Subject: Overhead door closer for flats and offices

Hello,

We fit out stairwells, flats and small offices, and we want our own surface-mounted overhead door closer. It goes on the pull face of the door near the hinge and links to the frame. We expect to sell 100,000 a year. It must be a cheap product, but one that doesn't come back.

The usual door is 850 mm wide and weighs 60 kg. For it we need EN 1154 size 3: 18 to 26 N m of closing moment over the last 4 degrees, and no more than 47 N m to open. We also have 40 kg and 80 kg doors, and would like to stock one article for sizes 2 to 4, left and right hand. The 60 kg door must open to at least 110 degrees. Every door has its own stop. The closer must never hold a door open.

The fitter must be able to set the main swing and the final latching separately. Lobbies range from -15 to 40 °C. A door set to close in 6 s at 20 °C should take no less than 3 s when hot and no more than 25 s when cold. People will shove the door shut, and that must not burst or bend anything. We want 100,000 openings without a drop of oil on the floor.

Our drilling jig makes four holes, 169 by 19 mm, for 5 mm countersunk screws. The housing may take up to 210 mm along the door and stand 70 mm off its face. The whole closer should weigh under 1.8 kg, as one person fits it overhead. The frame face may stand up to 20 mm proud of the door or 10 mm behind it.

We machine and assemble in house, and buy from the usual moulders, platers, press shops, extruders, spring makers, forges, foundries and turned-part shops.

Regards,
Purchasing

The designer's answer:

## What the door asks of the closer

The hard place is the last 4 degrees: 18 N m or more, when the spring is at its weakest. Once the door is moving, far less will do. The linkage should therefore multiply torque near the shut position and give it up further open.

There are three load cases:

- **Closing:** the spring drives the door against throttled oil.
- **Opening:** the user loads the spring, with at most 47 N m at the door.
- **Forced shut:** the user pushes against trapped oil. I limit this to about 50 bar and design for 26 N m at the spindle.

## Leverage at the latch, and room between the screws

The jig's holes leave about 157 mm between the feet for cylinder, piston and spring. This decides most of the layout.

| Choice | Taken | Alternative, sized | Why it loses |
|---|---|---|---|
| Link to the frame | Two-piece arm, folded almost to its toggle when shut | One 250 mm arm in a slide track, ratio (190 + 250)/250 = 1.76 | Needs 18/0.8/1.76 = 12.8 N m at the spindle, so 2.0 kN of spring against 0.78 kN |
| Spring | Two, nested, of opposite hands | One of 4.9 mm wire at the same stress and rate | About 9.7 coils stand 48 mm solid; only 43 mm is left at full stroke |
| Pinion | 13 teeth, module 1, pitch radius 6.5 mm | 16 teeth, radius 8 mm | Stroke grows to 30 mm and the notch with it; the outer spring would have 29 mm, and is solid at about 38 |
| Speed control | Two plain needles | Temperature-compensated needles | Steadier, but dearer in a cheap product |

The main arm is 250 mm long. The forearm is set to 265 mm and stands square to the frame, with the shoe pin 40 mm further from the hinge than the spindle. On the 60 kg door the spindle is 190 mm from the hinge.

- The springs give 0.72 kN at rest. The arm is fitted with 15 degrees of preload, which adds 1.7 mm of compression and makes 0.78 kN.
- Spindle torque: 0.78 kN × 6.5 mm = 5.1 N m.
- Forearm pull: 5.1 N m / 40 mm = 127 N.
- Door moment: 127 N × 230 mm = 29 N m, or 23 N m after a fifth is lost to friction.

Moving the body along the door changes the 230 mm, and so the power size: 100 mm from the hinge for size 2, 280 mm for size 4. One article serves all three.

## Springs that fill the bore

The 34 mm bore takes an outer spring of 4.3 mm wire and an inner one of 3.1 mm. Together they reach 1.56 kN after 24.5 mm of stroke. The wires then bear 920 and 955 MPa, so they are silicon-chrome spring steel, peened and preset. Steps on the piston's tail and a guide on the bore's floor centre them. The guide's end also stops the piston before the coils go solid.

## Two speeds from one piston

On opening, a check ball in the piston head lets oil through freely. On closing it seats, and the oil must leave through ports in the bore's wall and past a needle. In the last 6 mm of stroke, about 9 degrees of door, the head covers the sweep port. The latch circuit, uncovered just before, then rules alone.

Each needle tapers by 0.4 mm over 5 mm, so one turn of its 1 mm pitch opens the gap by 0.04 mm. Staked lugs keep the needles from being screwed out. The piston runs with 0.03 mm of clearance and no soft seal, which the ports would cut.

## When someone shoves the door

A second ball, held by about 24 N on a 3 mm seat, lifts at 24/7.1 = 3.4 MPa, or 34 bar. The springs alone make 17 bar at most, so it stays shut in ordinary closing. On a 2.5 mm seat it would lift only at 53 bar, with nothing left to drive the oil through.

I take a hard shove as 1.5 m/s at the door's edge, near the shut position. The piston then moves at 1.5/0.85 × 230/40 × 6.5 = 66 mm/s and pushes out 60 cm³ of oil a second. Lifting the ball far enough adds about 1.5 bar, the holes and the ball's pocket 2.5 bar, and the gap round the spring's end coil 5 bar: 34 + 9 = 43 bar. With the body set for size 4, 320/40 takes the place of 230/40: 92 mm/s, 83 cm³ a second and 34 + 17 = 51 bar, just over the limit. The ball's 5 mm pocket must therefore be bored wider, to ease the flow round the end coil. At 51 bar the spindle bears 25 N m, still under 26.

At 26 N m the rack carries 26/0.0065 = 4.0 kN. On one tooth 32 mm wide, with a form factor of 0.4, that makes 4,000/(32 × 1 × 0.4) = 310 MPa, low for case-hardened steel.

The body is stretched most round the plug's seal, where its wall is 2.3 mm: 5 MPa × 19/2.3 = 41 MPa, low for die-cast aluminium. Near the shut position the forearm is pushed with 26 N m / 40 mm = 650 N. Even if all of its longest 275 mm were M6 thread core, it would buckle only at about 700 N.

The same 650 N bends the elbow pin, 12 mm out from the main arm. Its 8 mm tail bears 650 N × 12 mm / 50.3 mm³ = 155 MPa. A 7 mm tail would bear 230 MPa, about where so soft a steel yields.

## A spindle for both hands

The spindle has a 9 mm square at each end. The arm goes on one and a cap on the other, so turning the body end for end and swapping these two changes the hand. The pinion's teeth are shifted by 0.8 module, which puts their roots at 6.05 mm radius, just clear of the 12 mm journals. The hob can then run out. Needle cups carry the journals, and O-rings seal outboard of them, on the low-pressure side.

## An arm fitted to the frame

An M6 rod screws into the hollow forearm and is locked by a nut. A clip at the elbow lets the forearm off, so the shoe can be screwed on without load. The elbow pin is riveted, with no friction nut that could hold the door open.

## Materials and processes at 100,000 a year

| Pieces | Material | Process | What it asks of the shape |
|---|---|---|---|
| Body | Aluminium A380 | Pressure die-cast, machined, painted, staked | 1 to 2 degrees of draft, cored back |
| End plug | Aluminium A380 | Die-cast, turned | Drafted hexagon socket |
| Piston | 16MnCr5 | Turned, milled, broached, case-hardened, ground | Notch open below and at both sides |
| Pinion spindle | 16MnCr5 | Turned, hobbed, case-hardened, ground | Journals below the tooth roots |
| Needles, valve bushes | Brass C360 | Automatic lathe, slotted | Worked from bar |
| Bearing nut, spring guide, barrel, nose bush, elbow and shoe pins | Steel C10C | Cold-formed; bores and threads cut where needed | Simple upsets |
| Springs | Spring steel | Cold-coiled, ends ground | Centred at both ends |
| Main arm | Steel C45 | Drop-forged, drilled, broached | 5 degrees of draft |
| Forearm halves | Steel DC01 | Pressed, laser-welded | Two equal halves |
| Rod | Steel S235 | Wire, thread rolled, eye flattened | Eye drawn from the rod's own section |
| Swivel; shoe | S355; DC01 | Stamped and folded | Constant sheet |
| Cap | PP | Injection-moulded | Even wall |

Needle cups, balls, O-rings, thrust washers, shims, elbow clip, arm screw, locknut and the swivel's rivet are bought to standard sizes. Cold forming, case-hardening, painting and laser welding aren't among the buyer's usual trades, so suppliers must be found.

## Putting it together

1. Drive balls into the four open port drillings. Fit seal, bearing and first thrust washer.
2. Slide in the springs on their guide, then the piston with its valves, held against the springs.
3. Pass the pinion through the notch, timing mark toward the rack. Hold its square until the plug is in. Add the second washer and the bearing nut.
4. Meter in 59 ml of oil. Fit the plug and needles, test for leaks, stake the needles in.
5. Fit the main arm with its riveted pin, then the forearm with rod and shoe, the clip and the cap.

## Against the brief

| Target | Verdict |
|---|---|
| Size 3, 18 to 26 N m | Met by calculation: 23 N m shut, 20 at 4 degrees; friction to be tested |
| Opening, 47 N m at most | Met by calculation: 29/0.8 = 36 N m, at the start |
| Sizes 2 and 4 | To be tested: 13 and 26 N m at 4 degrees, right on the lower limits; if short, the body must sit further from the hinge |
| Opens 110 degrees at 60 kg | Met: 130 |
| Both hands; no hold-open | Met: a square at each end; at 130 degrees 1.5 kN × 6.5 mm × 0.8 (leverage) × 0.8 (friction) = 6 N m still closes the 60 kg door |
| Separate sweep and latch | Met: two needles |
| 3 s hot, 25 s cold | To be tested; estimates lie on both limits, and a miss calls for temperature-compensated needles |
| Shoved shut | Met by calculation at size 3: 43 bar with the door's edge at 1.5 m/s, and 155 MPa in the elbow pin at 26 N m. At size 4, 51 bar is just over the design limit until the ball's pocket is widened; harder and cold shoves to be tested |
| 100,000 openings, no leaks | To be tested; first the springs' fatigue is to be worked out, at 1.2 × 955 = 1,150 MPa with the coil's curvature |
| Holes 169 by 19 mm | Met |
| Housing 210 by 70 mm | Met: 182 by 60 |
| Under 1.8 kg | Met: about 1.5 |
| Frame 20 mm proud to 10 behind | Met: forearm sets from 180 to 277 mm; 245 to 275 needed |
| Cheap | Not costed; every piece to be priced before release |

Some weak spots remain. The needles don't compensate for temperature, which stays open until the hot and cold tests. Nothing brakes a door thrown open, so the door's own stop is essential. The spring force rises 2.2 times over the stroke, the price of a short body. The 80 kg door opens to only 95 degrees; the buyer has yet to say whether that is enough. The elbow stands some 275 mm out from the shut door.

design.py (build123d, millimetres) builds the pieces and their assembly, and ends with product, the parts list, where each made piece names the folder of its shop programs. Its other words: bodies: what moves as one, the first standing still; joins: how the copies of a body hold; joints: a tree, each at 0 in the pose drawn; after: joints that move first; holds_by: the pair that keeps a setting, or hand, or load; flexible: thin and springy; stops: copies that meet at the end of a range; couples: gears, screws, belts and cables; springs: their two ends; order: each copy with the way it comes from, and how far; show: about six seconds of the product at work; stands: false if it is held, hung or bolted down; mounted: what a wall, door or bench holds; set: formed after fitting; comes_out: pulls right out; yearly: how many are made in a year; spec: the ratings, loads, sizes and flows of such a product. Part 1 of 2:

FILE: design.py
"""Overhead door closer: oil-filled body with rack and pinion, sweep and latch valves, two-piece arm."""
from math import acos, cos, degrees, pi, radians, tan

from build123d import *


# Body: the mounting face is z = 0, the valve end is -x
LENGTH, HEIGHT, END_X = 182, 60, 78
BASE_W, TOP_W, SIDE_H, DRAFT = 44, 20, 47.5, 1
CHAMFER_R, END_R = 4, 1
FOOT_H, FOOT_W, FOOT_R = 7, 29, 1
FIX_X, FIX_Y, FIX_D, FIX_SINK = 169, 19, 5.5, 10.5  # for 5 mm countersunk screws
SPINDLE_X, SPINDLE_Z = -3.5, 27.5
CAP_BOSS_D, CAP_BOSS_Y = 34.5, 26
SPIGOT_D, SPIGOT_Y = 22, 31.5  # bearing housing under the cap
NUT_BOSS_D, NUT_BOSS_Y = 28, 25.5  # arm side
BORE, BORE_Z, BORE_END, WALL = 34, 38.5, 74.5, 3.5  # blind bore
BORED_TO, ROUGH_D = 70, 33.5  # its last stretch is only drilled, and seats the outer spring's end coil
POCKET_H, POCKET_DRAFT, RIBS, POST_D, VALVE_WALL = 26.5, 2, (30, 52), 7.7, 2  # the mounting face is cored out
LEAD_IN, PLUG_LEAD, VALVE_LEAD = 20, 2, 1.2  # angle and depths of the cones that an O-ring enters by

# End plug, M36 x 1.5; depths count from the end face
PLUG_THREAD, PLUG_PITCH, PLUG_SEAT_D = 36, 1.5, 38
PLUG_FLOOR, PLUG_HEAD, PLUG_L, PLUG_STOP, PLUG_STOP_D = 5, 8, 18, 22, 16
PLUG_GROOVE_D, PLUG_GROOVE_Z, GROOVE_W = 34.8, 4, 2.65  # for a 2 mm cord
PLUG_KEY, PLUG_KEY_DEPTH = 10, 17  # 10 mm hexagon key
PLUG_HEAD_D, PLUG_RELIEF_D, PLUG_RELIEF_END = 37.9, 34, PLUG_HEAD + 2.5
PLUG_DRILL, PLUG_TAPPED, PLUG_BORED = PLUG_THREAD - PLUG_PITCH, PLUG_L + 2.5, PLUG_STOP + 1

# Pinion and rack
MODULE, TEETH, SHIFT, PRESSURE, BACKLASH = 1, 13, 0.8, 20, 0.1  # the shift lifts the roots clear of the journals
PITCH_R = MODULE * TEETH / 2
TIP_R, ROOT_R = 8, PITCH_R - MODULE * (1.25 - SHIFT)  # the tips are shortened to a land of 0.6
GEAR_Y, GEAR_CHAMFER, JOURNAL, JOURNAL_Y = 16.8, 0.6, 12, 32
SQUARE, SQUARE_Y, MARK = 9, 39.5, 0.4
CORNERS_D, CONE_L = 11.4, 0.8  # the square's corners pass inside the seals, and a cone lifts these on to the journal
SPINDLE_THREAD, SPINDLE_TAPPED, SPINDLE_DRILL, SPINDLE_DRILLED, SPINDLE_SINK = 6, 13, 5, 15.5, 7  # M6
STROKE, ARM_LEAN = 24.5, -6.2  # the piston's travel, and the arm's angle at rest
SWING = degrees(STROKE / PITCH_R)

# On the door the forearm is screwed out to 265, square to the frame, and the shoe pin is 40 further from the hinge than the spindle.
# The spindle's distance from the hinge sets the EN 1154 power; closing moments at 0 and 4 degrees, with a fifth lost to friction:
#   100 for size 2 (40 kg): 14 and 13 N m; opens to 180 degrees where the wall is set back, to 110 beside a flush wall
#   190 for size 3 (60 kg, the rated door): 23 and 20 N m; opens to 130 degrees
#   280 for size 4 (80 kg): 32 and 26 N m; opens to 95 degrees
# A door stop ends the swing there, with 10 degrees of the spindle's travel to spare. Shut, the spindle stands at 15 degrees.

# Spindle bearings (drawn cup HK1210), seals and bearing nut (M20 x 1)
CUP_D, CUP_L, CUP_WALL, NEEDLE, NEEDLES = 16, 10, 0.5, 1.5, 22
THRUST_Y, CUP_Y, CUP_SEAT_D = 17.5, 17.7, 15.97
THRUST_D, THRUST_T = 18, 0.5  # a hard washer at each end of the gear; they leave 0.4 of end float
GLAND_D, LIP_D = 15.5, 12.2  # a turning seal: the 2 mm cord is squeezed by an eighth
GLAND_Y = CUP_Y + CUP_L
NUT_THREAD, NUT_PITCH, NUT_TAPPED_Y = 20, 1, 8.5
NUT_DRILL, NUT_RELIEF_D, NUT_RELIEF_W = NUT_THREAD - NUT_PITCH, 18.6, 2
NUT_AF, NUT_CORNERS, NUT_HEAD, NUT_COLLAR_D = 24, 28, 3, 18
NUT_SEAL_D, NUT_SEAL_H = 23, 1.15

# Piston: x counts from its head, which rests on the plug
PISTON_X = PLUG_STOP - END_X
PISTON_D, WAIST_D, HEAD_LAND, TAIL_LAND = 33.97, 32.5, 9, 8
PINION_AT, PINION_DROP = SPINDLE_X - PISTON_X, BORE_Z - SPINDLE_Z
NOTCH_FROM, NOTCH_TO = PINION_AT - STROKE - TIP_R - 1, PINION_AT + TIP_R + 0.5  # the teeth never reach the walls
NOTCH_R, RACK_GAPS, TAIL_WALL, TAIL_FLAT = 2, 11, 2, 2
RACK_LINE = PITCH_R + MODULE * SHIFT - PINION_DROP
PISTON_L = NOTCH_TO + TAIL_WALL
LAND_RAMP, TAIL_X = PISTON_D - WAIST_D, PISTON_L - TAIL_LAND
OUTER_SEAT_D, OUTER_SEAT_L, INNER_SEAT_D, INNER_SEAT_L = 24, 1.5, 16.5, 2.5  # steps on the tail that centre the springs
PISTON_END = PISTON_L + OUTER_SEAT_L + INNER_SEAT_L
BALL, BALL_Y, BALL_Z, BALL_POCKET, BALL_HOLE = 4, 6, -9, 5, 3
BUSH_D, BUSH_TIGHT_D, BUSH_L, BUSH_SLOT = 6, 6.08, 4, 1.5
CHECK_DEPTH, RELIEF_DEPTH = 9, 16
BALL_SEAT = (BALL**2 - BALL_HOLE**2) ** 0.5 / 2  # from a seat's rim to the ball's centre
CHECK_X, RELIEF_X = CHECK_DEPTH - BALL_SEAT, BUSH_L + BALL_SEAT
CHECK_LIFT = CHECK_X - RELIEF_X

# Spring guide: it centres the springs on the bore's floor, and its end is the piston's stop
GUIDE_D, GUIDE_FLANGE, GUIDE_L = 14, 2, BORE_END - PISTON_X - PISTON_END - STROKE

# Springs: wire, outside diameter, active coils, free length, fitted length
# The closing springs give 0.72 kN at rest and 1.56 kN at the stop, where they bear 920 and 955 MPa, half the wire's strength
SPRING_X = PISTON_X + PISTON_L
OUTER_SPRING = (4.3, 33, 6.75, 89, BORE_END - SPRING_X)
INNER_SPRING = (3.1, 23.2, 9.25, 84, BORE_END - GUIDE_FLANGE - SPRING_X - OUTER_SEAT_L)
RELIEF_WIRE, RELIEF_D = 0.7, 4.6
RELIEF_FROM = RELIEF_X + (BALL**2 - (RELIEF_D - 2 * RELIEF_WIRE) ** 2) ** 0.5 / 2  # the ball sits down in the end coil
RELIEF_SPRING = (RELIEF_WIRE, RELIEF_D, 7, 13.6, RELIEF_DEPTH - RELIEF_FROM)  # 24 N on the seat: it lifts at 34 bar, which leaves room below 50 for the flow

# Speed valves, M8 x 1, and their oil ways
VALVE_Y, VALVE_Z, VALVE_THREAD, VALVE_PITCH = 8.5, 14.5, 8, 1
VALVE_BORE, VALVE_BORE_L, VALVE_TAPPED = 9, 12.5, 23
CHAMBER_D, CHAMBER_DEPTH, PASSAGE_D = 7, 32.5, 4.5
VALVE_HEAD_D, VALVE_HEAD, VALVE_THREAD_END, NEEDLE_FROM = 8.9, 6, 16, 17.5
VALVE_GROOVE_D, VALVE_GROOVE_Z, VALVE_GROOVE_W = 6.6, 3.5, 2  # for a 1.5 mm cord
VALVE_SLOT, VALVE_SLOT_DEPTH, VALVE_CHAMFER = 1.5, 1.5, 0.2
TAPER_L, TAPER_D, TIP_D = 5, 4.7, 4.3
STAKE_D, STAKE_W, STAKE_DEPTH, LUG_D, LUG_T = 11.2, 5, 0.5, 7.8, 1  # the punch's mark, and the lugs that it raises
VALVE_IN, VALVE_OUT = 4.5, STAKE_DEPTH + LUG_T  # the head's depth when shut, and against the lugs
SWEEP_SET, LATCH_SET = 0.75, 1.25  # opened by this: 90 degrees close in about 6 s, and the last 10 run faster, into the latch
VALVE_L = CHAMBER_DEPTH + TAPER_L / 2 - VALVE_IN  # shut, the taper's middle meets the seat
PORT_D, PORT_DEPTH, STOPPER_DRILL, STOPPER_D, STOPPER_DEPTH = 2.5, 25.9, 3.8, 3.93, 5.5
SWEEP_SHUTS, LATCH_OPENS = 6, 7  # strokes at which the head land covers the sweep inlet and uncovers the latch outlet
SWEEP_IN, SWEEP_OUT = PISTON_X + SWEEP_SHUTS + PORT_D / 2, -20
LATCH_IN, LATCH_OUT = PISTON_X - 1.5, PISTON_X + HEAD_LAND + LATCH_OPENS - PORT_D / 2
PORTS = [(SWEEP_IN, VALVE_Y), (SWEEP_OUT, VALVE_Y), (LATCH_IN, -VALVE_Y), (LATCH_OUT, -VALVE_Y)]
PASSAGES = [(VALVE_Y, END_X + SWEEP_OUT + 2), (-VALVE_Y, END_X + LATCH_OUT + 2)]  # y, depth

# Cap
CAP_D, CAP_TOP_D, CAP_H, CAP_SKIRT, CAP_WALL, CAP_GAP = 34, 15, 14.5, 6, 1.5, 0.5
SOCKET, SOCKET_WALL, GRIP_RIB_D, GRIP_ACROSS = 9.4, 1.1, 1.2, 8.8  # four ribs grip the spindle's square

# Main arm
ARM_L, ARM_T, ARM_Y, ARM_EDGE_R = 250, 5, 40, 0.8
HUB_D, TIP_W, TIP_L, TIP_END_R, FORGE_DRAFT = 20, 17, 9, 11.5, 5
CRANK, CRANK_FROM, CRANK_TO, COLLAR_D = 7, 9, 17, 16
HUB_BACK, HUB_SQUARE = 40.5, SQUARE + 0.1  # the arm screw bears on the back

# Elbow
ELBOW_PIN_D, ELBOW_TAIL_D, ELBOW_DOME_D, ELBOW_DOME_H = 9.7, 8, 11, 1.5
SHIM_BORE, SHIM_D, SHIM_T, END_PLAY = 10, 16, 0.5, 0.4
CLIP_GROOVE, CLIP_D, CLIP_T, CLIP_EDGE = 7, 14, 0.9, 1.5  # DIN 6799 7: the forearm comes off, to be screwed to length
BARREL_D, BARREL_BORE, BARREL_NECK_D = 19, 9.9, 13

# Forearm
FOREARM_Y, FOREARM_L, FOREARM_LEAN = 57, 185, -23.4
SLEEVE_L, SLEEVE_W, SLEEVE_T, SHEET, SEAM = 132, 19.5, 10.4, 1.2, 0.1
TAPER_FROM, TAPER_TO = 94, 120
NOSE_BUSH_D, NOSE_BUSH_L, NOSE_FLANGE = SLEEVE_T - 2 * SHEET, 12, 1
LOCKNUT_AF, LOCKNUT_H, ROD_PITCH = 10, 5.2, 1
ROD_D, ROD_L, ROD_THREADED, EYE_L, EYE_EDGE = 6, 150, 115, 10, 4.5  # M6
EYE_T, EYE_W, EYE_BLEND = 0.4 * ROD_D, 1.96 * ROD_D, 1.2 * ROD_D
BARREL_Y = ARM_Y + ARM_T + SHIM_T + END_PLAY / 2
BARREL_H = FOREARM_Y - SLEEVE_T / 2 - BARREL_Y
BARREL_L = BARREL_H + SLEEVE_T + 0.5
CLIP_FROM = ARM_T + BARREL_L + 2 * SHIM_T + END_PLAY
CLIP_TO = CLIP_FROM + CLIP_T + 0.05

# Swivel and shoe: sizes count from the shoe pin
STRAP_T, STRAP_W, STRAP_H, STRAP_END_R = 2, 12, 16.5, 5
LOOP_D, LOOP_PINCH, STRAP_BEND_R = 6.2, 41, 2  # the loop closes far round the pin, which can't wedge the cheeks apart
CROSS_Z, RIVET_D, RIVET_HOLE = 11, 3, 3.2
STRAP_GAP = LOOP_D * cos(radians(LOOP_PINCH)) - 2 * (STRAP_BEND_R + STRAP_T) * (1 - cos(radians(LOOP_PINCH)))
SHOE_FROM, SHOE_TO, SHOE_W, SHOE_T, SHOE_BEND_R, SHOE_LEAN = -32, 17, 16, 1.5, 0.8, -7
SHOE_DROP, SHOE_END_H, SHOE_PEAK = 9, 6, 7
SHOE_SLOT_X, SHOE_SLOT_L, SHOE_HOLE_X, SHOE_FIX_D = -23.5, 11, 11.5, 5.2  # for 5 mm screws
SHOE_PIN_D, SHOE_PIN_HOLE, SHOE_HEAD_D, SHOE_HEAD_H = 6, 6.2, 8, 1

UP = (Align.CENTER, Align.CENTER, Align.MIN)
TO_X, TO_Y, TO_FRONT = Rot(0, 90, 0), Rot(-90, 0, 0), Rot(90, 0, 0)  # lay a piece's z along +x, +y, -y
SPINDLE, CYLINDER = Pos(SPINDLE_X, 0, SPINDLE_Z), Pos(-END_X, 0, BORE_Z) * TO_X
SWEEP, LATCH = (Pos(-END_X, y, VALVE_Z) * TO_X for y in (VALVE_Y, -VALVE_Y))


def section(*points):
    """Half section of a round piece, from (diameter, z) points."""
    with BuildSketch(Plane.XZ) as half:
        Polygon(*[(d / 2, z) for d, z in points], align=None)
    return half.sketch


def turned(*points):
    """The round solid about z with that half section."""
    with BuildPart() as solid:
        revolve(section(*points), Axis.Z)
    return solid.part


def point(d, angle=140):
    """Length of a drill's point."""
    return d / 2 / tan(radians(angle / 2))


def cradle(d):
    """Section of a round housing that hangs from the cylinder, with draft."""
    with BuildSketch() as outline:
        with BuildLine():
            arc = CenterArc((0, 0), d / 2, 180 + POCKET_DRAFT, 180 - 2 * POCKET_DRAFT)
            Polyline(arc @ 1, arc @ 1 + (arc % 1) * BORE / 2, arc @ 0 - (arc % 0) * BORE / 2, arc @ 0)
        make_face()
    return outline.sketch


def valve_way(d, length):
    """A housing along x, with draft on its end too."""
    with BuildPart() as way:
        with BuildSketch(Plane.YZ):
            add(cradle(d))
        extrude(amount=length + 1)
        split(bisect_by=Plane.YZ.offset(length).rotated((0, POCKET_DRAFT, 0)), keep=Keep.BOTTOM)
    return way.part


def pocket():
    # The hollow behind the mounting face, round the cylinder, cross bore, valve ways and ribs; no fillets
    with BuildPart() as hollow:
        with BuildSketch():
            RectangleRounded(2 * (END_X - WALL), BASE_W - 2 * WALL, 3)
        extrude(amount=POCKET_H, taper=POCKET_DRAFT)
        with Locations(CYLINDER):
            add(turned((0, 0), (PLUG_THREAD + 2 * WALL, 0), (PLUG_THREAD + 2 * WALL, PLUG_TAPPED),
                       (BORE + 2 * WALL, PLUG_BORED + WALL), (BORE + 2 * WALL, LENGTH), (0, LENGTH)), mode=Mode.SUBTRACT)
        with BuildSketch(Plane.XZ):
            with Locations((SPINDLE_X, SPINDLE_Z)):
                add(cradle(NUT_THREAD + 2 * WALL))
            with Locations(*[(x, 0) for x in RIBS]):
                Trapezoid(WALL + 1, POCKET_H, 90 + POCKET_DRAFT, align=(Align.CENTER, Align.MIN))
        extrude(amount=BASE_W, both=True, mode=Mode.SUBTRACT)
        for y, passage in PASSAGES:
            with Locations((-END_X, y, VALVE_Z)):
                for d, depth in ((VALVE_BORE, VALVE_BORE_L), (CHAMBER_D, CHAMBER_DEPTH), (PASSAGE_D, passage + 1)):
                    add(valve_way(d + 2 * VALVE_WALL, depth + VALVE_WALL), mode=Mode.SUBTRACT)
        with Locations(*PORTS):
            Cone(POST_D / 2, POST_D / 2 + POCKET_H * tan(radians(POCKET_DRAFT)), POCKET_H, align=UP, mode=Mode.SUBTRACT)
    return hollow.part


def make_casting():
    """The body's outside, as it leaves the die."""
    lean = tan(radians(DRAFT))
    side, end = BASE_W / 2 - SIDE_H * lean, END_X + HEIGHT / 2 * lean
    with BuildPart() as casting:
        with BuildSketch(Plane.YZ) as outline:
            Polygon((-BASE_W / 2, 0), (BASE_W / 2, 0), (side, SIDE_H), (TOP_W / 2, HEIGHT),
                    (-TOP_W / 2, HEIGHT), (-side, SIDE_H), align=None)
            fillet(outline.vertices().filter_by_position(Axis.Y, 1, HEIGHT + 1), CHAMFER_R)
        extrude(amount=end, both=True)
        with BuildSketch(Plane.XZ):
            Trapezoid(2 * end, HEIGHT, 90 - DRAFT, align=(Align.CENTER, Align.MIN))
        extrude(amount=BASE_W, both=True, mode=Mode.INTERSECT)
        fillet(casting.edges().filter_by(lambda e: abs(e.center().X) > END_X - 1 and e.center().Z > 1), END_R)
        with BuildSketch() as feet:
            Polygon((end - WALL, -BASE_W / 2), (end, -BASE_W / 2), (LENGTH / 2, -FOOT_W / 2), (LENGTH / 2, FOOT_W / 2),
                    (end, BASE_W / 2), (end - WALL, BASE_W / 2), align=None)
            fillet(feet.vertices().group_by(Axis.X)[-1], 2)
            mirror(about=Plane.YZ)
        extrude(amount=FOOT_H, taper=DRAFT)
        with BuildSketch(Plane.XZ):  # a cove at the root of each foot
            with Locations((end - (FOOT_H + FOOT_R) * lean + FOOT_R, FOOT_H + FOOT_R)):
                Rectangle(2 * FOOT_R, 2 * FOOT_R, align=Align.MAX)
                Circle(FOOT_R, mode=Mode.SUBTRACT)
            mirror(about=Plane.YZ)
        extrude(amount=side - END_R, both=True)
        with Locations(SPINDLE * TO_FRONT):  # cap side
            add(turned((0, 0), (CAP_BOSS_D + 1.5, 0), (CAP_BOSS_D, CAP_BOSS_Y), (SPIGOT_D + 0.5, CAP_BOSS_Y),
                       (SPIGOT_D, SPIGOT_Y), (0, SPIGOT_Y)))
        with Locations(SPINDLE * TO_Y):  # arm side
            add(turned((0, 0), (NUT_BOSS_D + 2, 0), (NUT_BOSS_D, NUT_BOSS_Y), (0, NUT_BOSS_Y)))
        add(pocket(), mode=Mode.SUBTRACT)
        with Locations(SPINDLE * TO_FRONT):  # ring pocket under the cap
            add(turned((SPIGOT_D + 0.5, CAP_BOSS_Y), (SPIGOT_D + 1.2, CAP_BOSS_Y - WALL), (CAP_BOSS_D - 6, CAP_BOSS_Y - WALL),
                       (CAP_BOSS_D - 5, CAP_BOSS_Y)), mode=Mode.SUBTRACT)
    return casting.part


def mouth(d, depth):
    """The first (diameter, z) points of a bore with a lead-in; the cone starts outside the drafted end face."""
    return (0, -1), (d + 2 * (depth + 1) * tan(radians(LEAD_IN)), -1), (d, depth)


def make_machined_body():
    with BuildPart() as body:
        add(make_casting())
        with Locations((0, 0, FOOT_H)), GridLocations(FIX_X, FIX_Y, 2, 2):
            add(turned((0, 0), (FIX_SINK, 0), (FIX_D, (FIX_D - FIX_SINK) / 2), (FIX_D, -FOOT_H), (0, -FOOT_H)), mode=Mode.SUBTRACT)
        with Locations(CYLINDER):
            add(turned(*mouth(PLUG_SEAT_D, PLUG_LEAD), (PLUG_SEAT_D, PLUG_HEAD), (PLUG_THREAD, PLUG_HEAD),
                       (PLUG_THREAD, PLUG_TAPPED), (PLUG_DRILL, PLUG_TAPPED), (PLUG_DRILL, PLUG_BORED),
                       (BORE, PLUG_BORED), (BORE, END_X + BORED_TO), (ROUGH_D, END_X + BORED_TO),
                       (ROUGH_D, END_X + BORE_END), (0, END_X + BORE_END)), mode=Mode.SUBTRACT)
        with Locations(SPINDLE * TO_Y):  # cross bore: nut, pinion, bearing, seal
            add(turned((0, NUT_BOSS_Y), (NUT_SEAL_D, NUT_BOSS_Y), (NUT_SEAL_D, NUT_BOSS_Y - NUT_SEAL_H),
                       (NUT_THREAD, NUT_BOSS_Y - NUT_SEAL_H), (NUT_THREAD, NUT_TAPPED_Y), (NUT_DRILL, NUT_TAPPED_Y),
                       (NUT_DRILL, -THRUST_Y), (CUP_SEAT_D, -THRUST_Y), (CUP_SEAT_D, -GLAND_Y), (GLAND_D, -GLAND_Y),
                       (GLAND_D, -GLAND_Y - GROOVE_W), (LIP_D, -GLAND_Y - GROOVE_W), (LIP_D, -SPIGOT_Y),
                       (0, -SPIGOT_Y)), mode=Mode.SUBTRACT)
        for y, depth in PASSAGES:  # valve seats and return passages
            with Locations(Pos(-END_X, y, VALVE_Z) * TO_X):
                add(turned(*mouth(VALVE_BORE, VALVE_LEAD), (VALVE_BORE, VALVE_BORE_L), (VALVE_THREAD, VALVE_BORE_L),
                           (VALVE_THREAD, VALVE_TAPPED), (CHAMBER_D, VALVE_TAPPED), (CHAMBER_D, CHAMBER_DEPTH),
                           (PASSAGE_D, CHAMBER_DEPTH), (PASSAGE_D, depth), (0, depth + point(PASSAGE_D, 118))), mode=Mode.SUBTRACT)
        with Locations(*PORTS):  # drilled from the mounting face and stopped with balls
            add(turned((0, 0), (STOPPER_D, 0), (STOPPER_D, STOPPER_DEPTH), (PORT_D, STOPPER_DEPTH + point(STOPPER_D - PORT_D)),
                       (PORT_D, PORT_DEPTH), (0, PORT_DEPTH + point(PORT_D))), mode=Mode.SUBTRACT)
    return body.part

def make_body():
    """Once the valves are in, each mouth is staked on two sides, so that they can't be screwed out."""
    with BuildSketch() as punch:
        Circle(STAKE_D / 2)
        Rectangle(STAKE_W, STAKE_D, mode=Mode.INTERSECT)
        Circle(LUG_D / 2, mode=Mode.SUBTRACT)
    with BuildPart() as body:
        add(make_machined_body())
        for valve in (SWEEP, LATCH):
            marks = valve * Pos(0, 0, STAKE_DEPTH) * punch.sketch
            extrude(marks, -LUG_T, mode=Mode.SUBTRACT)
            extrude(marks, LUG_T)
    return body.part

def make_end_plug():
    with BuildPart() as plug:
        revolve(section((0, 0), (PLUG_HEAD_D - 0.6, 0), (PLUG_HEAD_D, 0.3), (PLUG_HEAD_D, PLUG_HEAD - 0.3),
                        (PLUG_HEAD_D - 0.6, PLUG_HEAD), (PLUG_RELIEF_D, PLUG_HEAD), (PLUG_RELIEF_D, PLUG_RELIEF_END),
                        (PLUG_THREAD, PLUG_RELIEF_END), (PLUG_THREAD, PLUG_L - 1), (PLUG_RELIEF_D, PLUG_L),
                        (PLUG_RELIEF_D - 6, PLUG_L), (PLUG_RELIEF_D - 7, PLUG_FLOOR),
                        (PLUG_STOP_D + 1.5, PLUG_FLOOR), (PLUG_STOP_D, PLUG_STOP), (0, PLUG_STOP)), Axis.Z)
        fillet(plug.faces().filter_by(Plane.XY).group_by(Axis.Z)[1].sort_by(SortBy.AREA)[-1].edges(), 1)
        with BuildSketch(Plane.XY.offset(PLUG_GROOVE_Z)):
            Circle(PLUG_HEAD_D)
            Circle(PLUG_GROOVE_D / 2, mode=Mode.SUBTRACT)
        extrude(amount=GROOVE_W / 2, both=True, mode=Mode.SUBTRACT)
        with BuildSketch():
            RegularPolygon(PLUG_KEY / 2 + 0.3, 6, major_radius=False)
        extrude(amount=PLUG_KEY_DEPTH, taper=DRAFT, mode=Mode.SUBTRACT)
    return plug.part


def rack():
    """Corners of the rack's teeth in the piston's XZ plane, from the tail toward the head."""
    pitch, flank = pi * MODULE, tan(radians(PRESSURE))
    half, last = (pitch / 2 + BACKLASH) / 2, PINION_AT + PITCH_R * radians(ARM_LEAN) + pitch
    gap = [(half + MODULE * flank, -MODULE), (half - 1.25 * MODULE * flank, 1.25 * MODULE)]
    gap += [(-x, z) for x, z in reversed(gap)]
    corners = [(last - k * pitch + x, RACK_LINE + z) for k in range(RACK_GAPS) for x, z in gap]
    return [(corners[0][0], -BORE / 2), *corners, (corners[-1][0], -BORE / 2)]


def make_piston():
    """The rack lies in an open notch, as the spindle passes below the cylinder's axis."""
    with BuildPart() as piston:
        with Locations(TO_X):
            add(turned((0, 0), (PISTON_D - 1, 0), (PISTON_D, 0.5), (PISTON_D, HEAD_LAND), (WAIST_D, HEAD_LAND + LAND_RAMP),
                       (WAIST_D, TAIL_X - LAND_RAMP), (PISTON_D, TAIL_X), (PISTON_D, PISTON_L - 0.5), (PISTON_D - 1, PISTON_L),
                       (OUTER_SEAT_D, PISTON_L), (OUTER_SEAT_D, PISTON_L + OUTER_SEAT_L), (INNER_SEAT_D, PISTON_L + OUTER_SEAT_L),
                       (INNER_SEAT_D, PISTON_END - 0.5), (INNER_SEAT_D - 1, PISTON_END), (0, PISTON_END)))
        with BuildSketch(Plane.XZ):
            with Locations((NOTCH_FROM, RACK_LINE - MODULE)):
                RectangleRounded(NOTCH_TO - NOTCH_FROM, BORE, NOTCH_R, align=(Align.MIN, Align.MAX))
            Polygon(*rack(), align=None)
            with Locations((PISTON_L, -BORE / 2)):  # oil passes under the tail
                Rectangle(2 * TAIL_LAND, 2 * TAIL_FLAT)
        extrude(amount=BORE, both=True, mode=Mode.SUBTRACT)
        for y, depth in ((-BALL_Y, CHECK_DEPTH), (BALL_Y, RELIEF_DEPTH)):  # check valve, relief valve
            with Locations(Pos(0, y, BALL_Z) * TO_X):
                add(turned((0, 0), (BUSH_D, 0), (BUSH_D, BUSH_L), (BALL_POCKET, BUSH_L), (BALL_POCKET, depth),
                           (BALL_HOLE, depth), (BALL_HOLE, NOTCH_FROM + 1), (0, NOTCH_FROM + 1)), mode=Mode.SUBTRACT)
    return piston.part


def guide_profile():
    """The spring guide's (diameter, z) points, from the bore's floor."""
    neck = GUIDE_FLANGE + INNER_SEAT_L
    return [(0, 0), (OUTER_SEAT_D, 0), (OUTER_SEAT_D, GUIDE_FLANGE), (INNER_SEAT_D, GUIDE_FLANGE), (INNER_SEAT_D, neck),
            (GUIDE_D, neck + INNER_SEAT_L), (GUIDE_D, GUIDE_L - 0.5), (GUIDE_D - 1, GUIDE_L), (0, GUIDE_L)]


def make_spring_guide():
    with BuildPart() as guide:
        revolve(section(*guide_profile()), Axis.Z)
    return guide.part


def make_valve_bush():
    """Its plain end is the relief ball's seat; turned round, its slotted end cages the check ball."""
    edge = BUSH_TIGHT_D - 0.6
    with BuildPart() as bush:
        revolve(section((BALL_HOLE, 0), (edge, 0), (BUSH_TIGHT_D, 0.3), (BUSH_TIGHT_D, BUSH_L - 0.3), (edge, BUSH_L),
                        (BALL_HOLE, BUSH_L)), Axis.Z)
        Box(2 * BUSH_D, BUSH_SLOT, 2 * BUSH_SLOT, mode=Mode.SUBTRACT)
    return bush.part


def gear():
    """The pinion's involute outline, with a tooth on the x axis."""
    involute = lambda a: tan(a) - a
    base = PITCH_R * cos(radians(PRESSURE))
    half = (pi / 2 + 2 * SHIFT * tan(radians(PRESSURE))) / TEETH + involute(radians(PRESSURE))
    radii = [base + (TIP_R - base) * (k / 4) ** 2 for k in range(5)]
    flank = [Vector(r, 0).rotate(Axis.Z, degrees(half - involute(acos(base / r)))) for r in radii]
    with BuildSketch() as tooth:
        with BuildLine():
            Line((0, 0), flank[0])
            Spline(*flank)
            mirror(about=Plane.XZ)
            ThreePointArc(flank[-1], (TIP_R, 0), (flank[-1].X, -flank[-1].Y))
        make_face()
    with BuildSketch() as outline:
        Circle(ROOT_R)
        with PolarLocations(0, TEETH):
            add(tooth.sketch)
    return outline.sketch


def make_pinion():
    """Both squares have a flat in line with the tooth on the x axis."""
    tapped, drilled = SQUARE_Y - SPINDLE_TAPPED, SQUARE_Y - SPINDLE_DRILLED
    with BuildPart() as pinion:
        revolve(section((0, 0), (2 * TIP_R, 0), (2 * TIP_R, GEAR_Y - GEAR_CHAMFER), (2 * (TIP_R - GEAR_CHAMFER), GEAR_Y),
                        (JOURNAL, GEAR_Y), (JOURNAL, JOURNAL_Y - CONE_L), (CORNERS_D, JOURNAL_Y), (CORNERS_D, SQUARE_Y - 0.5),
                        (CORNERS_D - 1, SQUARE_Y), (SPINDLE_SINK, SQUARE_Y),
                        (SPINDLE_THREAD, SQUARE_Y - (SPINDLE_SINK - SPINDLE_THREAD) / 2), (SPINDLE_THREAD, tapped),
                        (SPINDLE_DRILL, tapped), (SPINDLE_DRILL, drilled), (0, drilled - point(SPINDLE_DRILL))), Axis.Z)
        with BuildSketch(Plane.XY.offset(JOURNAL_Y)):
            Circle(JOURNAL)
            Rectangle(SQUARE, SQUARE, mode=Mode.SUBTRACT)
        extrude(amount=SQUARE_Y - JOURNAL_Y, mode=Mode.SUBTRACT)
        with BuildSketch(Plane.YZ):
            with Locations((0, SQUARE_Y)):
                RegularPolygon(MARK, 4)
        extrude(amount=SQUARE, mode=Mode.SUBTRACT)
        mirror(about=Plane.XY)
        with BuildSketch():
            Circle(JOURNAL)
            add(gear(), mode=Mode.SUBTRACT)
        extrude(amount=JOURNAL_Y, both=True, mode=Mode.SUBTRACT)
    return pinion.part


def make_bearing_nut():
    """z counts from the middle of the body."""
    neck, top = NUT_BOSS_Y - NUT_RELIEF_W, NUT_BOSS_Y + NUT_HEAD
    with BuildPart() as nut:
        revolve(section((CUP_SEAT_D, THRUST_Y), (NUT_RELIEF_D, THRUST_Y), (NUT_THREAD, THRUST_Y + 0.7), (NUT_THREAD, neck),
                        (NUT_RELIEF_D, neck), (NUT_RELIEF_D, NUT_BOSS_Y), (NUT_CORNERS, NUT_BOSS_Y), (NUT_CORNERS, top - 1),
                        (NUT_AF, top), (NUT_COLLAR_D, top), (NUT_COLLAR_D, SPIGOT_Y), (LIP_D, SPIGOT_Y),
                        (LIP_D, GLAND_Y + GROOVE_W), (GLAND_D, GLAND_Y + GROOVE_W), (GLAND_D, GLAND_Y), (CUP_SEAT_D, GLAND_Y)), Axis.Z)
        with BuildSketch():
            RegularPolygon(NUT_AF / 2, 6, major_radius=False)
        extrude(amount=SPIGOT_Y, mode=Mode.INTERSECT)
    return nut.part


def make_speed_valve():
    with BuildPart() as valve:
        revolve(section((0, 0), (VALVE_HEAD_D - 2 * VALVE_CHAMFER, 0), (VALVE_HEAD_D, VALVE_CHAMFER), (VALVE_HEAD_D, VALVE_HEAD),
                        (VALVE_THREAD, VALVE_HEAD), (VALVE_THREAD, VALVE_THREAD_END), (TAPER_D, NEEDLE_FROM),
                        (TAPER_D, VALVE_L - TAPER_L), (TIP_D, VALVE_L), (0, VALVE_L)), Axis.Z)
        with BuildSketch(*[Plane.XY.offset(z) for z in (VALVE_GROOVE_Z, VALVE_HEAD + VALVE_GROOVE_W / 2)]):  # seal groove, thread relief
            Circle(VALVE_HEAD_D)
            Circle(VALVE_GROOVE_D / 2, mode=Mode.SUBTRACT)
        extrude(amount=VALVE_GROOVE_W / 2, both=True, mode=Mode.SUBTRACT)
        Box(2 * VALVE_THREAD, VALVE_SLOT, 2 * VALVE_SLOT_DEPTH, mode=Mode.SUBTRACT)
    return valve.part


def make_cap():
    roof, lip = CAP_H - CAP_WALL, JOURNAL_Y + 1 - CAP_BOSS_Y - CAP_GAP
    with BuildPart() as cap:
        with BuildSketch(Plane.XZ) as half:
            Polygon((0, roof), (CAP_TOP_D / 2 - 0.7, roof), (CAP_D / 2 - CAP_WALL - 0.1, CAP_SKIRT - 0.6), (CAP_D / 2 - CAP_WALL, 0),
                    (CAP_D / 2, 0), (CAP_D / 2 - 0.1, CAP_SKIRT), (CAP_TOP_D / 2, CAP_H), (0, CAP_H), align=None)
            fillet(half.vertices().filter_by(lambda v: v.X > 1 and v.Y > 1), 1)
        revolve(axis=Axis.Z)
        with BuildSketch(Plane.XY.offset(roof + 0.5)):
            RectangleRounded(SOCKET + 2 * SOCKET_WALL, SOCKET + 2 * SOCKET_WALL, 1.5)
        extrude(amount=lip - roof - 0.5, taper=DRAFT)
        with BuildSketch(Plane.XY.offset(lip)):
            Rectangle(SOCKET, SOCKET)
        extrude(amount=roof - lip, taper=0.5, mode=Mode.SUBTRACT)
        with PolarLocations((GRIP_ACROSS + GRIP_RIB_D) / 2, 4):
            add(turned((0, lip), (0.2, lip), (GRIP_RIB_D - 0.05, lip + 1.5), (GRIP_RIB_D + 0.05, roof), (0, roof)))
    return cap.part


def arm_side(front):
    """The main arm's front or back line as (y, z) points, cranked toward the body at the hub."""
    y, hub, shift = (ARM_Y, ARM_Y - CRANK, 0) if front else (ARM_Y + ARM_T, HUB_BACK, -1)
    return [(hub, -HUB_D), (hub, CRANK_FROM + shift), (y, CRANK_TO + shift), (y, ARM_L + HUB_D)]


def make_arm_forging():
    with BuildPart() as arm:
        with BuildSketch(Plane.XZ.offset(-ARM_Y - ARM_T)):
            corner = ARM_L + TIP_L - TIP_END_R + (TIP_END_R**2 - TIP_W**2 / 4) ** 0.5
            with BuildLine():
                Line((HUB_D / 2, 0), (TIP_W / 2, corner))
                RadiusArc((TIP_W / 2, corner), (-TIP_W / 2, corner), -TIP_END_R)
                Line((-TIP_W / 2, corner), (-HUB_D / 2, 0))
                ThreePointArc((-HUB_D / 2, 0), (0, -HUB_D / 2), (HUB_D / 2, 0))
            make_face()
        extrude(amount=ARM_T + CRANK, dir=(0, -1, 0), taper=FORGE_DRAFT)
        with BuildSketch(Plane.YZ) as side:
            Polygon(*arm_side(True), *reversed(arm_side(False)), align=None)
            fillet(side.vertices().filter_by_position(Axis.Y, 0, ARM_L), 3)
        extrude(amount=HUB_D, both=True, mode=Mode.INTERSECT)
        front = arm.faces().filter_by(lambda f: f.normal_at().Y < -0.5)
        fillet(front.edges().filter_by(lambda e: abs(e.center().X) > 1 or not 0 < e.center().Z < ARM_L), ARM_EDGE_R)
        with Locations(TO_Y):
            add(turned((0, JOURNAL_Y), (COLLAR_D - 0.6, JOURNAL_Y), (COLLAR_D, ARM_Y - CRANK + 0.5), (0, ARM_Y - CRANK + 0.5)))
    return arm.part


def make_main_arm():
    with BuildPart() as arm:
        add(make_arm_forging())
        with BuildSketch(Plane.XZ):
            Rectangle(HUB_SQUARE, HUB_SQUARE)
            with Locations((0, ARM_L)):
                Circle(ELBOW_TAIL_D / 2)
        extrude(amount=-ARM_Y - ARM_T, mode=Mode.SUBTRACT)
    return arm.part


def make_elbow_pin():
    """A stud with a groove for its clip; z counts from the main arm's front, where its tail is spun over."""
    end = CLIP_TO + CLIP_EDGE
    with BuildPart() as pin:
        with BuildSketch(Plane.XZ) as half:
            with BuildLine():
                Polyline((ELBOW_DOME_D / 2, -0.5), (ELBOW_DOME_D / 2, 0), (ELBOW_TAIL_D / 2, 0), (ELBOW_TAIL_D / 2, ARM_T),
                         (ELBOW_PIN_D / 2, ARM_T), (ELBOW_PIN_D / 2, CLIP_FROM), (CLIP_GROOVE / 2, CLIP_FROM), (CLIP_GROOVE / 2, CLIP_TO),
                         (ELBOW_PIN_D / 2, CLIP_TO), (ELBOW_PIN_D / 2, end), (0, end), (0, -ELBOW_DOME_H))
                TangentArc((0, -ELBOW_DOME_H), (ELBOW_DOME_D / 2, -0.5), tangent=(1, 0))
            make_face()
            chamfer(half.vertices().sort_by_distance((ELBOW_PIN_D / 2, end))[0], 0.4)
        revolve(axis=Axis.Z)
    return pin.part


def make_barrel():
    with BuildPart() as barrel:
        revolve(section((BARREL_BORE, 0), (BARREL_D, 0), (BARREL_D, BARREL_H), (BARREL_NECK_D, BARREL_H),
                        (BARREL_NECK_D, BARREL_L), (BARREL_BORE, BARREL_L)), Axis.Z)
        fillet(barrel.edges().filter_by(GeomType.CIRCLE).group_by(SortBy.RADIUS)[-1], 0.5)
    return barrel.part


def sleeve_form(inset, past=0, back=SLEEVE_W):
    """The forearm's outside, or its inside if inset by the sheet; it runs past the nose, and back beyond the seam."""
    wide, nose, end = SLEEVE_W / 2 - inset, SLEEVE_T / 2 - inset, -SLEEVE_L - past
    with BuildPart() as form:
        with BuildSketch(Plane.XZ) as plan:
            with BuildLine():
                Polyline((SLEEVE_W / 2, 0), (SLEEVE_W / 2, -TAPER_FROM), (SLEEVE_T / 2, -TAPER_TO), (SLEEVE_T / 2, end - inset),
                         (-back, end - inset), (-back, SLEEVE_W / 2), (0, SLEEVE_W / 2))
                RadiusArc((0, SLEEVE_W / 2), (SLEEVE_W / 2, 0), SLEEVE_W / 2)
            make_face()
            fillet(plan.vertices().filter_by_position(Axis.Y, -TAPER_TO - 1, 1 - TAPER_FROM), 90)
            if inset:
                offset(amount=-inset, kind=Kind.INTERSECTION)
        extrude(amount=nose, both=True)
        fillet(form.edges().filter_by(lambda e: abs(e.center().Y) > nose - 0.1 and e.center().Z > end + 0.1
                                      and e.center().X > 2 - back), nose - 0.2)
    return form.part


def make_sleeve_half():
    with BuildPart() as half:
        add(sleeve_form(0))
        add(sleeve_form(SHEET, past=1), mode=Mode.SUBTRACT)
        split(bisect_by=Plane.YZ.offset(SEAM / 2))
        Cylinder(BARREL_NECK_D / 2, 2 * SLEEVE_T, rotation=(90, 0, 0), mode=Mode.SUBTRACT)
    return half.part


def make_nose_bush():
    with BuildPart() as bush:
        revolve(section((ROD_D, -NOSE_FLANGE), (SLEEVE_T, -NOSE_FLANGE), (SLEEVE_T, 0), (NOSE_BUSH_D, 0),
                        (NOSE_BUSH_D, NOSE_BUSH_L - NOSE_FLANGE), (ROD_D, NOSE_BUSH_L - NOSE_FLANGE)), Axis.Z)
    return bush.part


def make_rod():
    """z counts from the hole in its flattened eye."""
    flat = EYE_L - EYE_EDGE
    with BuildPart() as rod:
        with Locations((0, 0, -EYE_EDGE)):
            Box(EYE_T, EYE_W, EYE_L, align=UP)
        with BuildSketch(Plane.XY.offset(flat)):
            Rectangle(EYE_T, EYE_W)
        with BuildSketch(Plane.XY.offset(flat + EYE_BLEND)):
            Circle(ROD_D / 2)
        loft()
        with Locations((0, 0, flat + EYE_BLEND)):
            Cylinder(ROD_D / 2, ROD_L - EYE_L - EYE_BLEND, align=UP)
        Cylinder(RIVET_HOLE / 2, ROD_D, rotation=(0, 90, 0), mode=Mode.SUBTRACT)
    return rod.part


def make_swivel():
    """A strap wrapped round the shoe pin; its two cheeks hold the rod's eye."""
    with BuildPart() as swivel:
        with BuildSketch(Plane.XZ):
            with BuildLine():
                loop = CenterArc((0, 0), (LOOP_D + STRAP_T) / 2, -90, 90 + LOOP_PINCH)
                bend = JernArc(loop @ 1, loop % 1, STRAP_BEND_R + STRAP_T / 2, -LOOP_PINCH)
                PolarLine(bend @ 1, STRAP_H, 90)
                mirror(about=Plane.YZ)
            trace(line_width=STRAP_T)
        extrude(amount=STRAP_W / 2, both=True)
        with BuildSketch(Plane.YZ):
            RectangleRounded(STRAP_W, 2 * STRAP_H, STRAP_END_R)
            with Locations((0, CROSS_Z)):
                Circle(RIVET_HOLE / 2, mode=Mode.SUBTRACT)
        extrude(amount=STRAP_W, both=True, mode=Mode.INTERSECT)
    return swivel.part


def shoe_side():
    """A side of the shoe: corners as (x, z, radius)."""
    ends = SHOE_END_H - SHOE_DROP
    return [(SHOE_TO, ends, 1), (0, SHOE_PEAK + 0.7, 6), (SHOE_FROM, ends, 1)]


def make_shoe():
    with BuildPart() as shoe:
        with BuildSketch(Plane.XZ) as side:
            Polygon((SHOE_FROM, -SHOE_DROP), (SHOE_TO, -SHOE_DROP), *[c[:2] for c in shoe_side()], align=None)
            for x, z, radius in shoe_side():
                fillet(side.vertices().sort_by_distance((x, z))[0], radius)
            Circle(SHOE_PIN_HOLE / 2, mode=Mode.SUBTRACT)
        extrude(amount=SHOE_W / 2, both=True)
        with BuildSketch(Plane.YZ):
            with Locations((0, SHOE_DROP)):
                RectangleRounded(SHOE_W, 4 * SHOE_DROP, SHOE_BEND_R + SHOE_T)
                RectangleRounded(SHOE_W - 2 * SHOE_T, 4 * SHOE_DROP - 2 * SHOE_T, SHOE_BEND_R, mode=Mode.SUBTRACT)
        extrude(amount=-SHOE_FROM, both=True, mode=Mode.INTERSECT)
        with BuildSketch():
            with Locations((SHOE_SLOT_X, 0)):
                SlotOverall(SHOE_SLOT_L, SHOE_FIX_D)
            with Locations((SHOE_HOLE_X, 0)):
                Circle(SHOE_FIX_D / 2)
        extrude(amount=-SHOE_DROP, mode=Mode.SUBTRACT)
    return shoe.part


def make_shoe_pin():
    with BuildPart() as pin:
        Cylinder(SHOE_HEAD_D / 2, SHOE_W + 2 * SHOE_HEAD_H)
        fillet(pin.edges().filter_by(GeomType.CIRCLE), SHOE_HEAD_H / 2)
        Cylinder(SHOE_HEAD_D, SHOE_W, mode=Mode.SUBTRACT)
        Cylinder(SHOE_PIN_D / 2, SHOE_W)
    return pin.part


def make_spring(wire, outside, coils, free, fitted):
    return make_ring(outside - 2 * wire, outside, fitted)


# Bought parts
def make_ring(bore, outside, height):
    return turned((bore, 0), (outside, 0), (outside, height), (bore, height))


def make_o_ring(bore, cord):
    return Torus((bore + cord) / 2, cord / 2)

def make_bearing_cup():
    with BuildPart() as cup:
        Cylinder(CUP_D / 2, CUP_L)
        fillet(cup.edges().filter_by(GeomType.CIRCLE), 0.8 * CUP_WALL)
        Cylinder(CUP_D / 2 - CUP_WALL, CUP_L - 2 * CUP_WALL, mode=Mode.SUBTRACT)
        Cylinder(JOURNAL / 2 + 0.2 * NEEDLE, CUP_L, mode=Mode.SUBTRACT)  # the lips keep the cage in
    return Pos(0, 0, CUP_L / 2) * cup.part


def make_bearing_needles():
    middle, room = (JOURNAL + NEEDLE) / 2, CUP_L - 2 * CUP_WALL
    with BuildPart() as needles:
        Cylinder(middle + 0.25 * NEEDLE, room - 0.2)  # the cage
        Cylinder(middle - 0.2 * NEEDLE, room, mode=Mode.SUBTRACT)
        with PolarLocations(middle, NEEDLES):
            Cylinder(NEEDLE / 2 - 0.01, room - 0.4 * NEEDLE - 0.6)
    return Pos(0, 0, CUP_L / 2) * needles.part

def make_e_clip():
    with BuildPart() as clip:
        with BuildSketch():
            Circle(CLIP_D / 2)
            Circle(CLIP_GROOVE / 2, mode=Mode.SUBTRACT)
            with Locations((CLIP_D / 2, 0)):
                Rectangle(CLIP_D, 0.84 * CLIP_GROOVE, mode=Mode.SUBTRACT)
        extrude(amount=CLIP_T)
    return clip.part


def make_hexagon(across, height, bore):
    with BuildPart() as hexagon:
        with BuildSketch():
            RegularPolygon(across / 2, 6, major_radius=False)
        extrude(amount=height)
        edge = 0.06 * across
        revolve(section((bore, 0), (across, 0), (across + 3 * edge, edge), (across + 3 * edge, height - edge),
                        (across, height), (bore, height)), Axis.Z, mode=Mode.INTERSECT)
    return hexagon.part


def make_arm_screw():
    """DIN 6921 M6 x 12: its flange is the washer."""
    with BuildPart() as screw:
        add(make_hexagon(10, 6.6, 0))
        revolve(section((0, -12), (4.6, -12), (6, -11), (6, 0), (14.2, 0), (14.2, 1.1), (9.9, 2), (0, 2)), Axis.Z)
    return screw.part


def make_rivet():
    grip = STRAP_GAP + 2 * STRAP_T
    with BuildPart() as rivet:
        with BuildSketch(Plane.XZ):
            with BuildLine():
                Polyline((2.6, 0), (RIVET_D / 2, 0), (RIVET_D / 2, -grip), (2.6, -grip))
                TangentArc((0, 1.8), (2.6, 0), tangent=(1, 0))
                TangentArc((0, -grip - 1.8), (2.6, -grip), tangent=(1, 0))
                Line((0, 1.8), (0, -grip - 1.8))
            make_face()
        revolve(axis=Axis.Z)
    return rivet.part


# Places, with the spindle at rest
PISTON = Pos(PISTON_X, 0, BORE_Z)
CHECK, RELIEF = (PISTON * Pos(0, y, BALL_Z) * TO_X for y in (-BALL_Y, BALL_Y))
VALVES = [SWEEP * Pos(0, 0, VALVE_IN - SWEEP_SET), LATCH * Pos(0, 0, VALVE_IN - LATCH_SET)]
SIDES = [SPINDLE * TO_FRONT, SPINDLE * TO_Y]
ARM = SPINDLE * Rot(0, ARM_LEAN, 0)
ELBOW = ARM * Pos(0, 0, ARM_L) * TO_Y
FOREARM = ARM * Pos(0, FOREARM_Y, ARM_L) * Rot(0, FOREARM_LEAN - ARM_LEAN, 0)
SWIVEL = FOREARM * Pos(0, 0, -FOREARM_L)
EYE = SWIVEL * Pos(0, 0, CROSS_Z)
SHOE = SWIVEL * Rot(0, SHOE_LEAN - FOREARM_LEAN, 0)


def up(z):
    return Pos(0, 0, z)


def at(place, z=0):
    return list((place * up(z)).position)


if __name__ == "__main__":
    ball, valve, bush, half = Sphere(BALL / 2), make_speed_valve(), make_valve_bush(), make_sleeve_half()
    cup, needles, shim = make_bearing_cup(), make_bearing_needles(), make_ring(SHIM_BORE, SHIM_D, SHIM_T)
    assembly = Compound(children=[
        Location() * make_body(),  # Body-1
        *[Pos(x, y, STOPPER_DEPTH / 2) * ball for x, y in PORTS],  # Port ball
        CYLINDER * make_end_plug(),  # End plug-1
        CYLINDER * up(PLUG_GROOVE_Z) * make_o_ring(34, 2),  # Plug O-ring-1
        *[place * valve for place in VALVES],  # Speed valve
        *[place * up(VALVE_GROOVE_Z) * make_o_ring(6.5, 1.5) for place in VALVES],  # Valve O-ring
        PISTON * make_piston(),  # Piston-1
        CHECK * up(BUSH_L) * Rot(180, 0, 0) * bush,  # Valve bush-1
        RELIEF * bush,  # Valve bush-2
        CHECK * up(CHECK_X) * ball,  # Check ball-1
        RELIEF * up(RELIEF_X) * ball,  # Relief ball-1
        RELIEF * up(RELIEF_FROM) * make_spring(*RELIEF_SPRING),  # Relief spring-1
        CYLINDER * up(END_X + SPRING_X) * make_spring(*OUTER_SPRING),  # Outer spring-1
        CYLINDER * up(END_X + SPRING_X + OUTER_SEAT_L) * make_spring(*INNER_SPRING),  # Inner spring-1
        CYLINDER * up(END_X + BORE_END) * Rot(180, 0, 0) * make_spring_guide(),  # Spring guide-1
        ARM * TO_Y * Rot(0, 0, -90) * make_pinion(),  # Pinion-1
        *[side * up(THRUST_Y - THRUST_T) * make_ring(JOURNAL + 0.1, THRUST_D, THRUST_T) for side in SIDES],  # Thrust washer
        *[side * up(CUP_Y) * cup for side in SIDES],  # Bearing cup
        *[side * up(CUP_Y) * needles for side in SIDES],  # Bearing needles
        *[side * up(GLAND_Y + GROOVE_W / 2) * make_o_ring(JOURNAL, 2) for side in SIDES],  # Spindle O-ring
        SPINDLE * TO_Y * make_bearing_nut(),  # Bearing nut-1
        SPINDLE * TO_Y * up(NUT_BOSS_Y - NUT_SEAL_H / 2) * make_o_ring(20, 1.5),  # Nut O-ring-1
        ARM * TO_FRONT * up(CAP_BOSS_Y + CAP_GAP) * make_cap(),  # Cap-1
        ARM * make_main_arm(),  # Main arm-1
        ARM * TO_Y * up(HUB_BACK) * make_arm_screw(),  # Arm screw-1
        ELBOW * up(ARM_Y) * make_elbow_pin(),  # Elbow pin-1
        *[ELBOW * up(ARM_Y + z) * shim for z in (ARM_T, CLIP_FROM - SHIM_T)],  # Pivot washer
        ELBOW * up(ARM_Y + CLIP_FROM) * make_e_clip(),  # Elbow clip-1
        ELBOW * up(BARREL_Y) * make_barrel(),  # Barrel-1
        *[FOREARM * Rot(0, 0, turn) * half for turn in (0, 180)],  # Sleeve half
        FOREARM * up(-SLEEVE_L) * make_nose_bush(),  # Nose bush-1
        FOREARM * up(-SLEEVE_L - NOSE_FLANGE - LOCKNUT_H) * make_hexagon(LOCKNUT_AF, LOCKNUT_H, ROD_D),  # Locknut-1
        EYE * make_rod(),  # Rod-1
        EYE * TO_X * up(STRAP_GAP / 2 + STRAP_T) * make_rivet(),  # Rivet-1
        SWIVEL * make_swivel(),  # Swivel-1
        SHOE * make_shoe(),  # Shoe-1
        SHOE * TO_Y * make_shoe_pin(),  # Shoe pin-1
    ])

X, Y, Z = [1, 0, 0], [0, 1, 0], [0, 0, 1]
FRONT, LEFT, DOWN = [0, -1, 0], [-1, 0, 0], [0, 0, -1]
ALONG = list((FOREARM * up(1)).position - FOREARM.position)
ACROSS = list((FOREARM * Pos(1, 0, 0)).position - FOREARM.position)
CLIP_BACK = list(ELBOW.position - (ELBOW * Pos(1, 0, 0)).position)
BACK_ALONG, BACK_ACROSS = [-v for v in ALONG], [-v for v in ACROSS]
BEARING = {"bought": "drawn cup needle bearing HK1210, 12 x 16 x 10", "finish": "bright steel"}
BLACK = "black paint"
NUT_BACK, TILT, SHOE_SWING = 360 * 5, 71, [-123, 82]  # ends of travel, degrees
TURNS = {name: [360 * (VALVE_OUT - VALVE_IN + opened) / VALVE_PITCH, 360 * opened / VALVE_PITCH]  # wide open, shut
         for name, opened in (("sweep", SWEEP_SET), ("latch", LATCH_SET))}


def thread(male, d, pitch, start, end):
    return {"male": male, "d": d, "pitch": pitch, "from": start, "to": end}


product = {
    "name": "Overhead door closer",
    "yearly": 100000,
    "pieces": {
        "Body": {"folder": "body", "material": "aluminium A380", "finish": BLACK, "set": True, "threads": [
            thread(False, PLUG_THREAD, PLUG_PITCH, at(CYLINDER, PLUG_HEAD), at(CYLINDER, PLUG_TAPPED)),
            thread(False, NUT_THREAD, NUT_PITCH, at(SIDES[1], NUT_BOSS_Y - NUT_SEAL_H), at(SIDES[1], NUT_TAPPED_Y)),
            *[thread(False, VALVE_THREAD, VALVE_PITCH, at(v, VALVE_BORE_L), at(v, VALVE_TAPPED)) for v in (SWEEP, LATCH)]]},
        "End plug": {"folder": "end_plug", "material": "aluminium A380", "finish": BLACK,
                     "threads": [thread(True, PLUG_THREAD, PLUG_PITCH, [0, 0, PLUG_RELIEF_END], [0, 0, PLUG_L])]},
        "Piston": {"folder": "piston", "material": "case-hardening steel 16MnCr5", "finish": "bright steel"},
        "Valve bush": {"folder": "valve_bush", "material": "brass C360", "finish": "brass"},
        "Pinion": {"folder": "pinion", "material": "case-hardening steel 16MnCr5", "finish": "bright steel"},
        "Bearing nut": {"folder": "bearing_nut", "material": "cold-heading steel C10C", "finish": "blackened steel",
                        "threads": [thread(True, NUT_THREAD, NUT_PITCH, [0, 0, THRUST_Y], [0, 0, NUT_BOSS_Y - NUT_RELIEF_W])]},
        "Speed valve": {"folder": "speed_valve", "material": "brass C360", "finish": "brass",
                        "threads": [thread(True, VALVE_THREAD, VALVE_PITCH, [0, 0, VALVE_HEAD + VALVE_GROOVE_W], [0, 0, VALVE_THREAD_END])]},
        "Outer spring": {"folder": "outer_spring", "material": "spring steel", "finish": "bright steel"},
        "Inner spring": {"folder": "inner_spring", "material": "spring steel", "finish": "bright steel"},
        "Relief spring": {"folder": "relief_spring", "material": "spring steel", "finish": "bright steel"},
        "Spring guide": {"folder": "spring_guide", "material": "cold-heading steel C10C", "finish": "bright steel"},
        "Cap": {"folder": "cap", "material": "PP", "finish": "black plastic"},
        "Main arm": {"folder": "main_arm", "material": "steel C45", "finish": BLACK},
        "Elbow pin": {"folder": "elbow_pin", "material": "cold-heading steel C10C", "finish": "blackened steel", "set": True},
        "Barrel": {"folder": "barrel", "material": "cold-heading steel C10C", "finish": BLACK},
        "Sleeve half": {"folder": "sleeve_half", "material": "steel DC01", "finish": BLACK},
        "Nose bush": {"folder": "nose_bush", "material": "cold-heading steel C10C", "finish": BLACK,
                      "threads": [thread(False, ROD_D, ROD_PITCH, [0, 0, -NOSE_FLANGE], [0, 0, NOSE_BUSH_L - NOSE_FLANGE])]},
        "Rod": {"folder": "rod", "material": "mild steel S235", "finish": "blackened steel",
                "threads": [thread(True, ROD_D, ROD_PITCH, [0, 0, ROD_L - EYE_EDGE - ROD_THREADED], [0, 0, ROD_L - EYE_EDGE])]},
        "Swivel": {"folder": "swivel", "material": "structural steel S355", "finish": BLACK},
        "Shoe": {"folder": "shoe", "material": "steel DC01", "finish": BLACK},
        "Shoe pin": {"folder": "shoe_pin", "material": "cold-heading steel C10C", "finish": "blackened steel", "set": True},
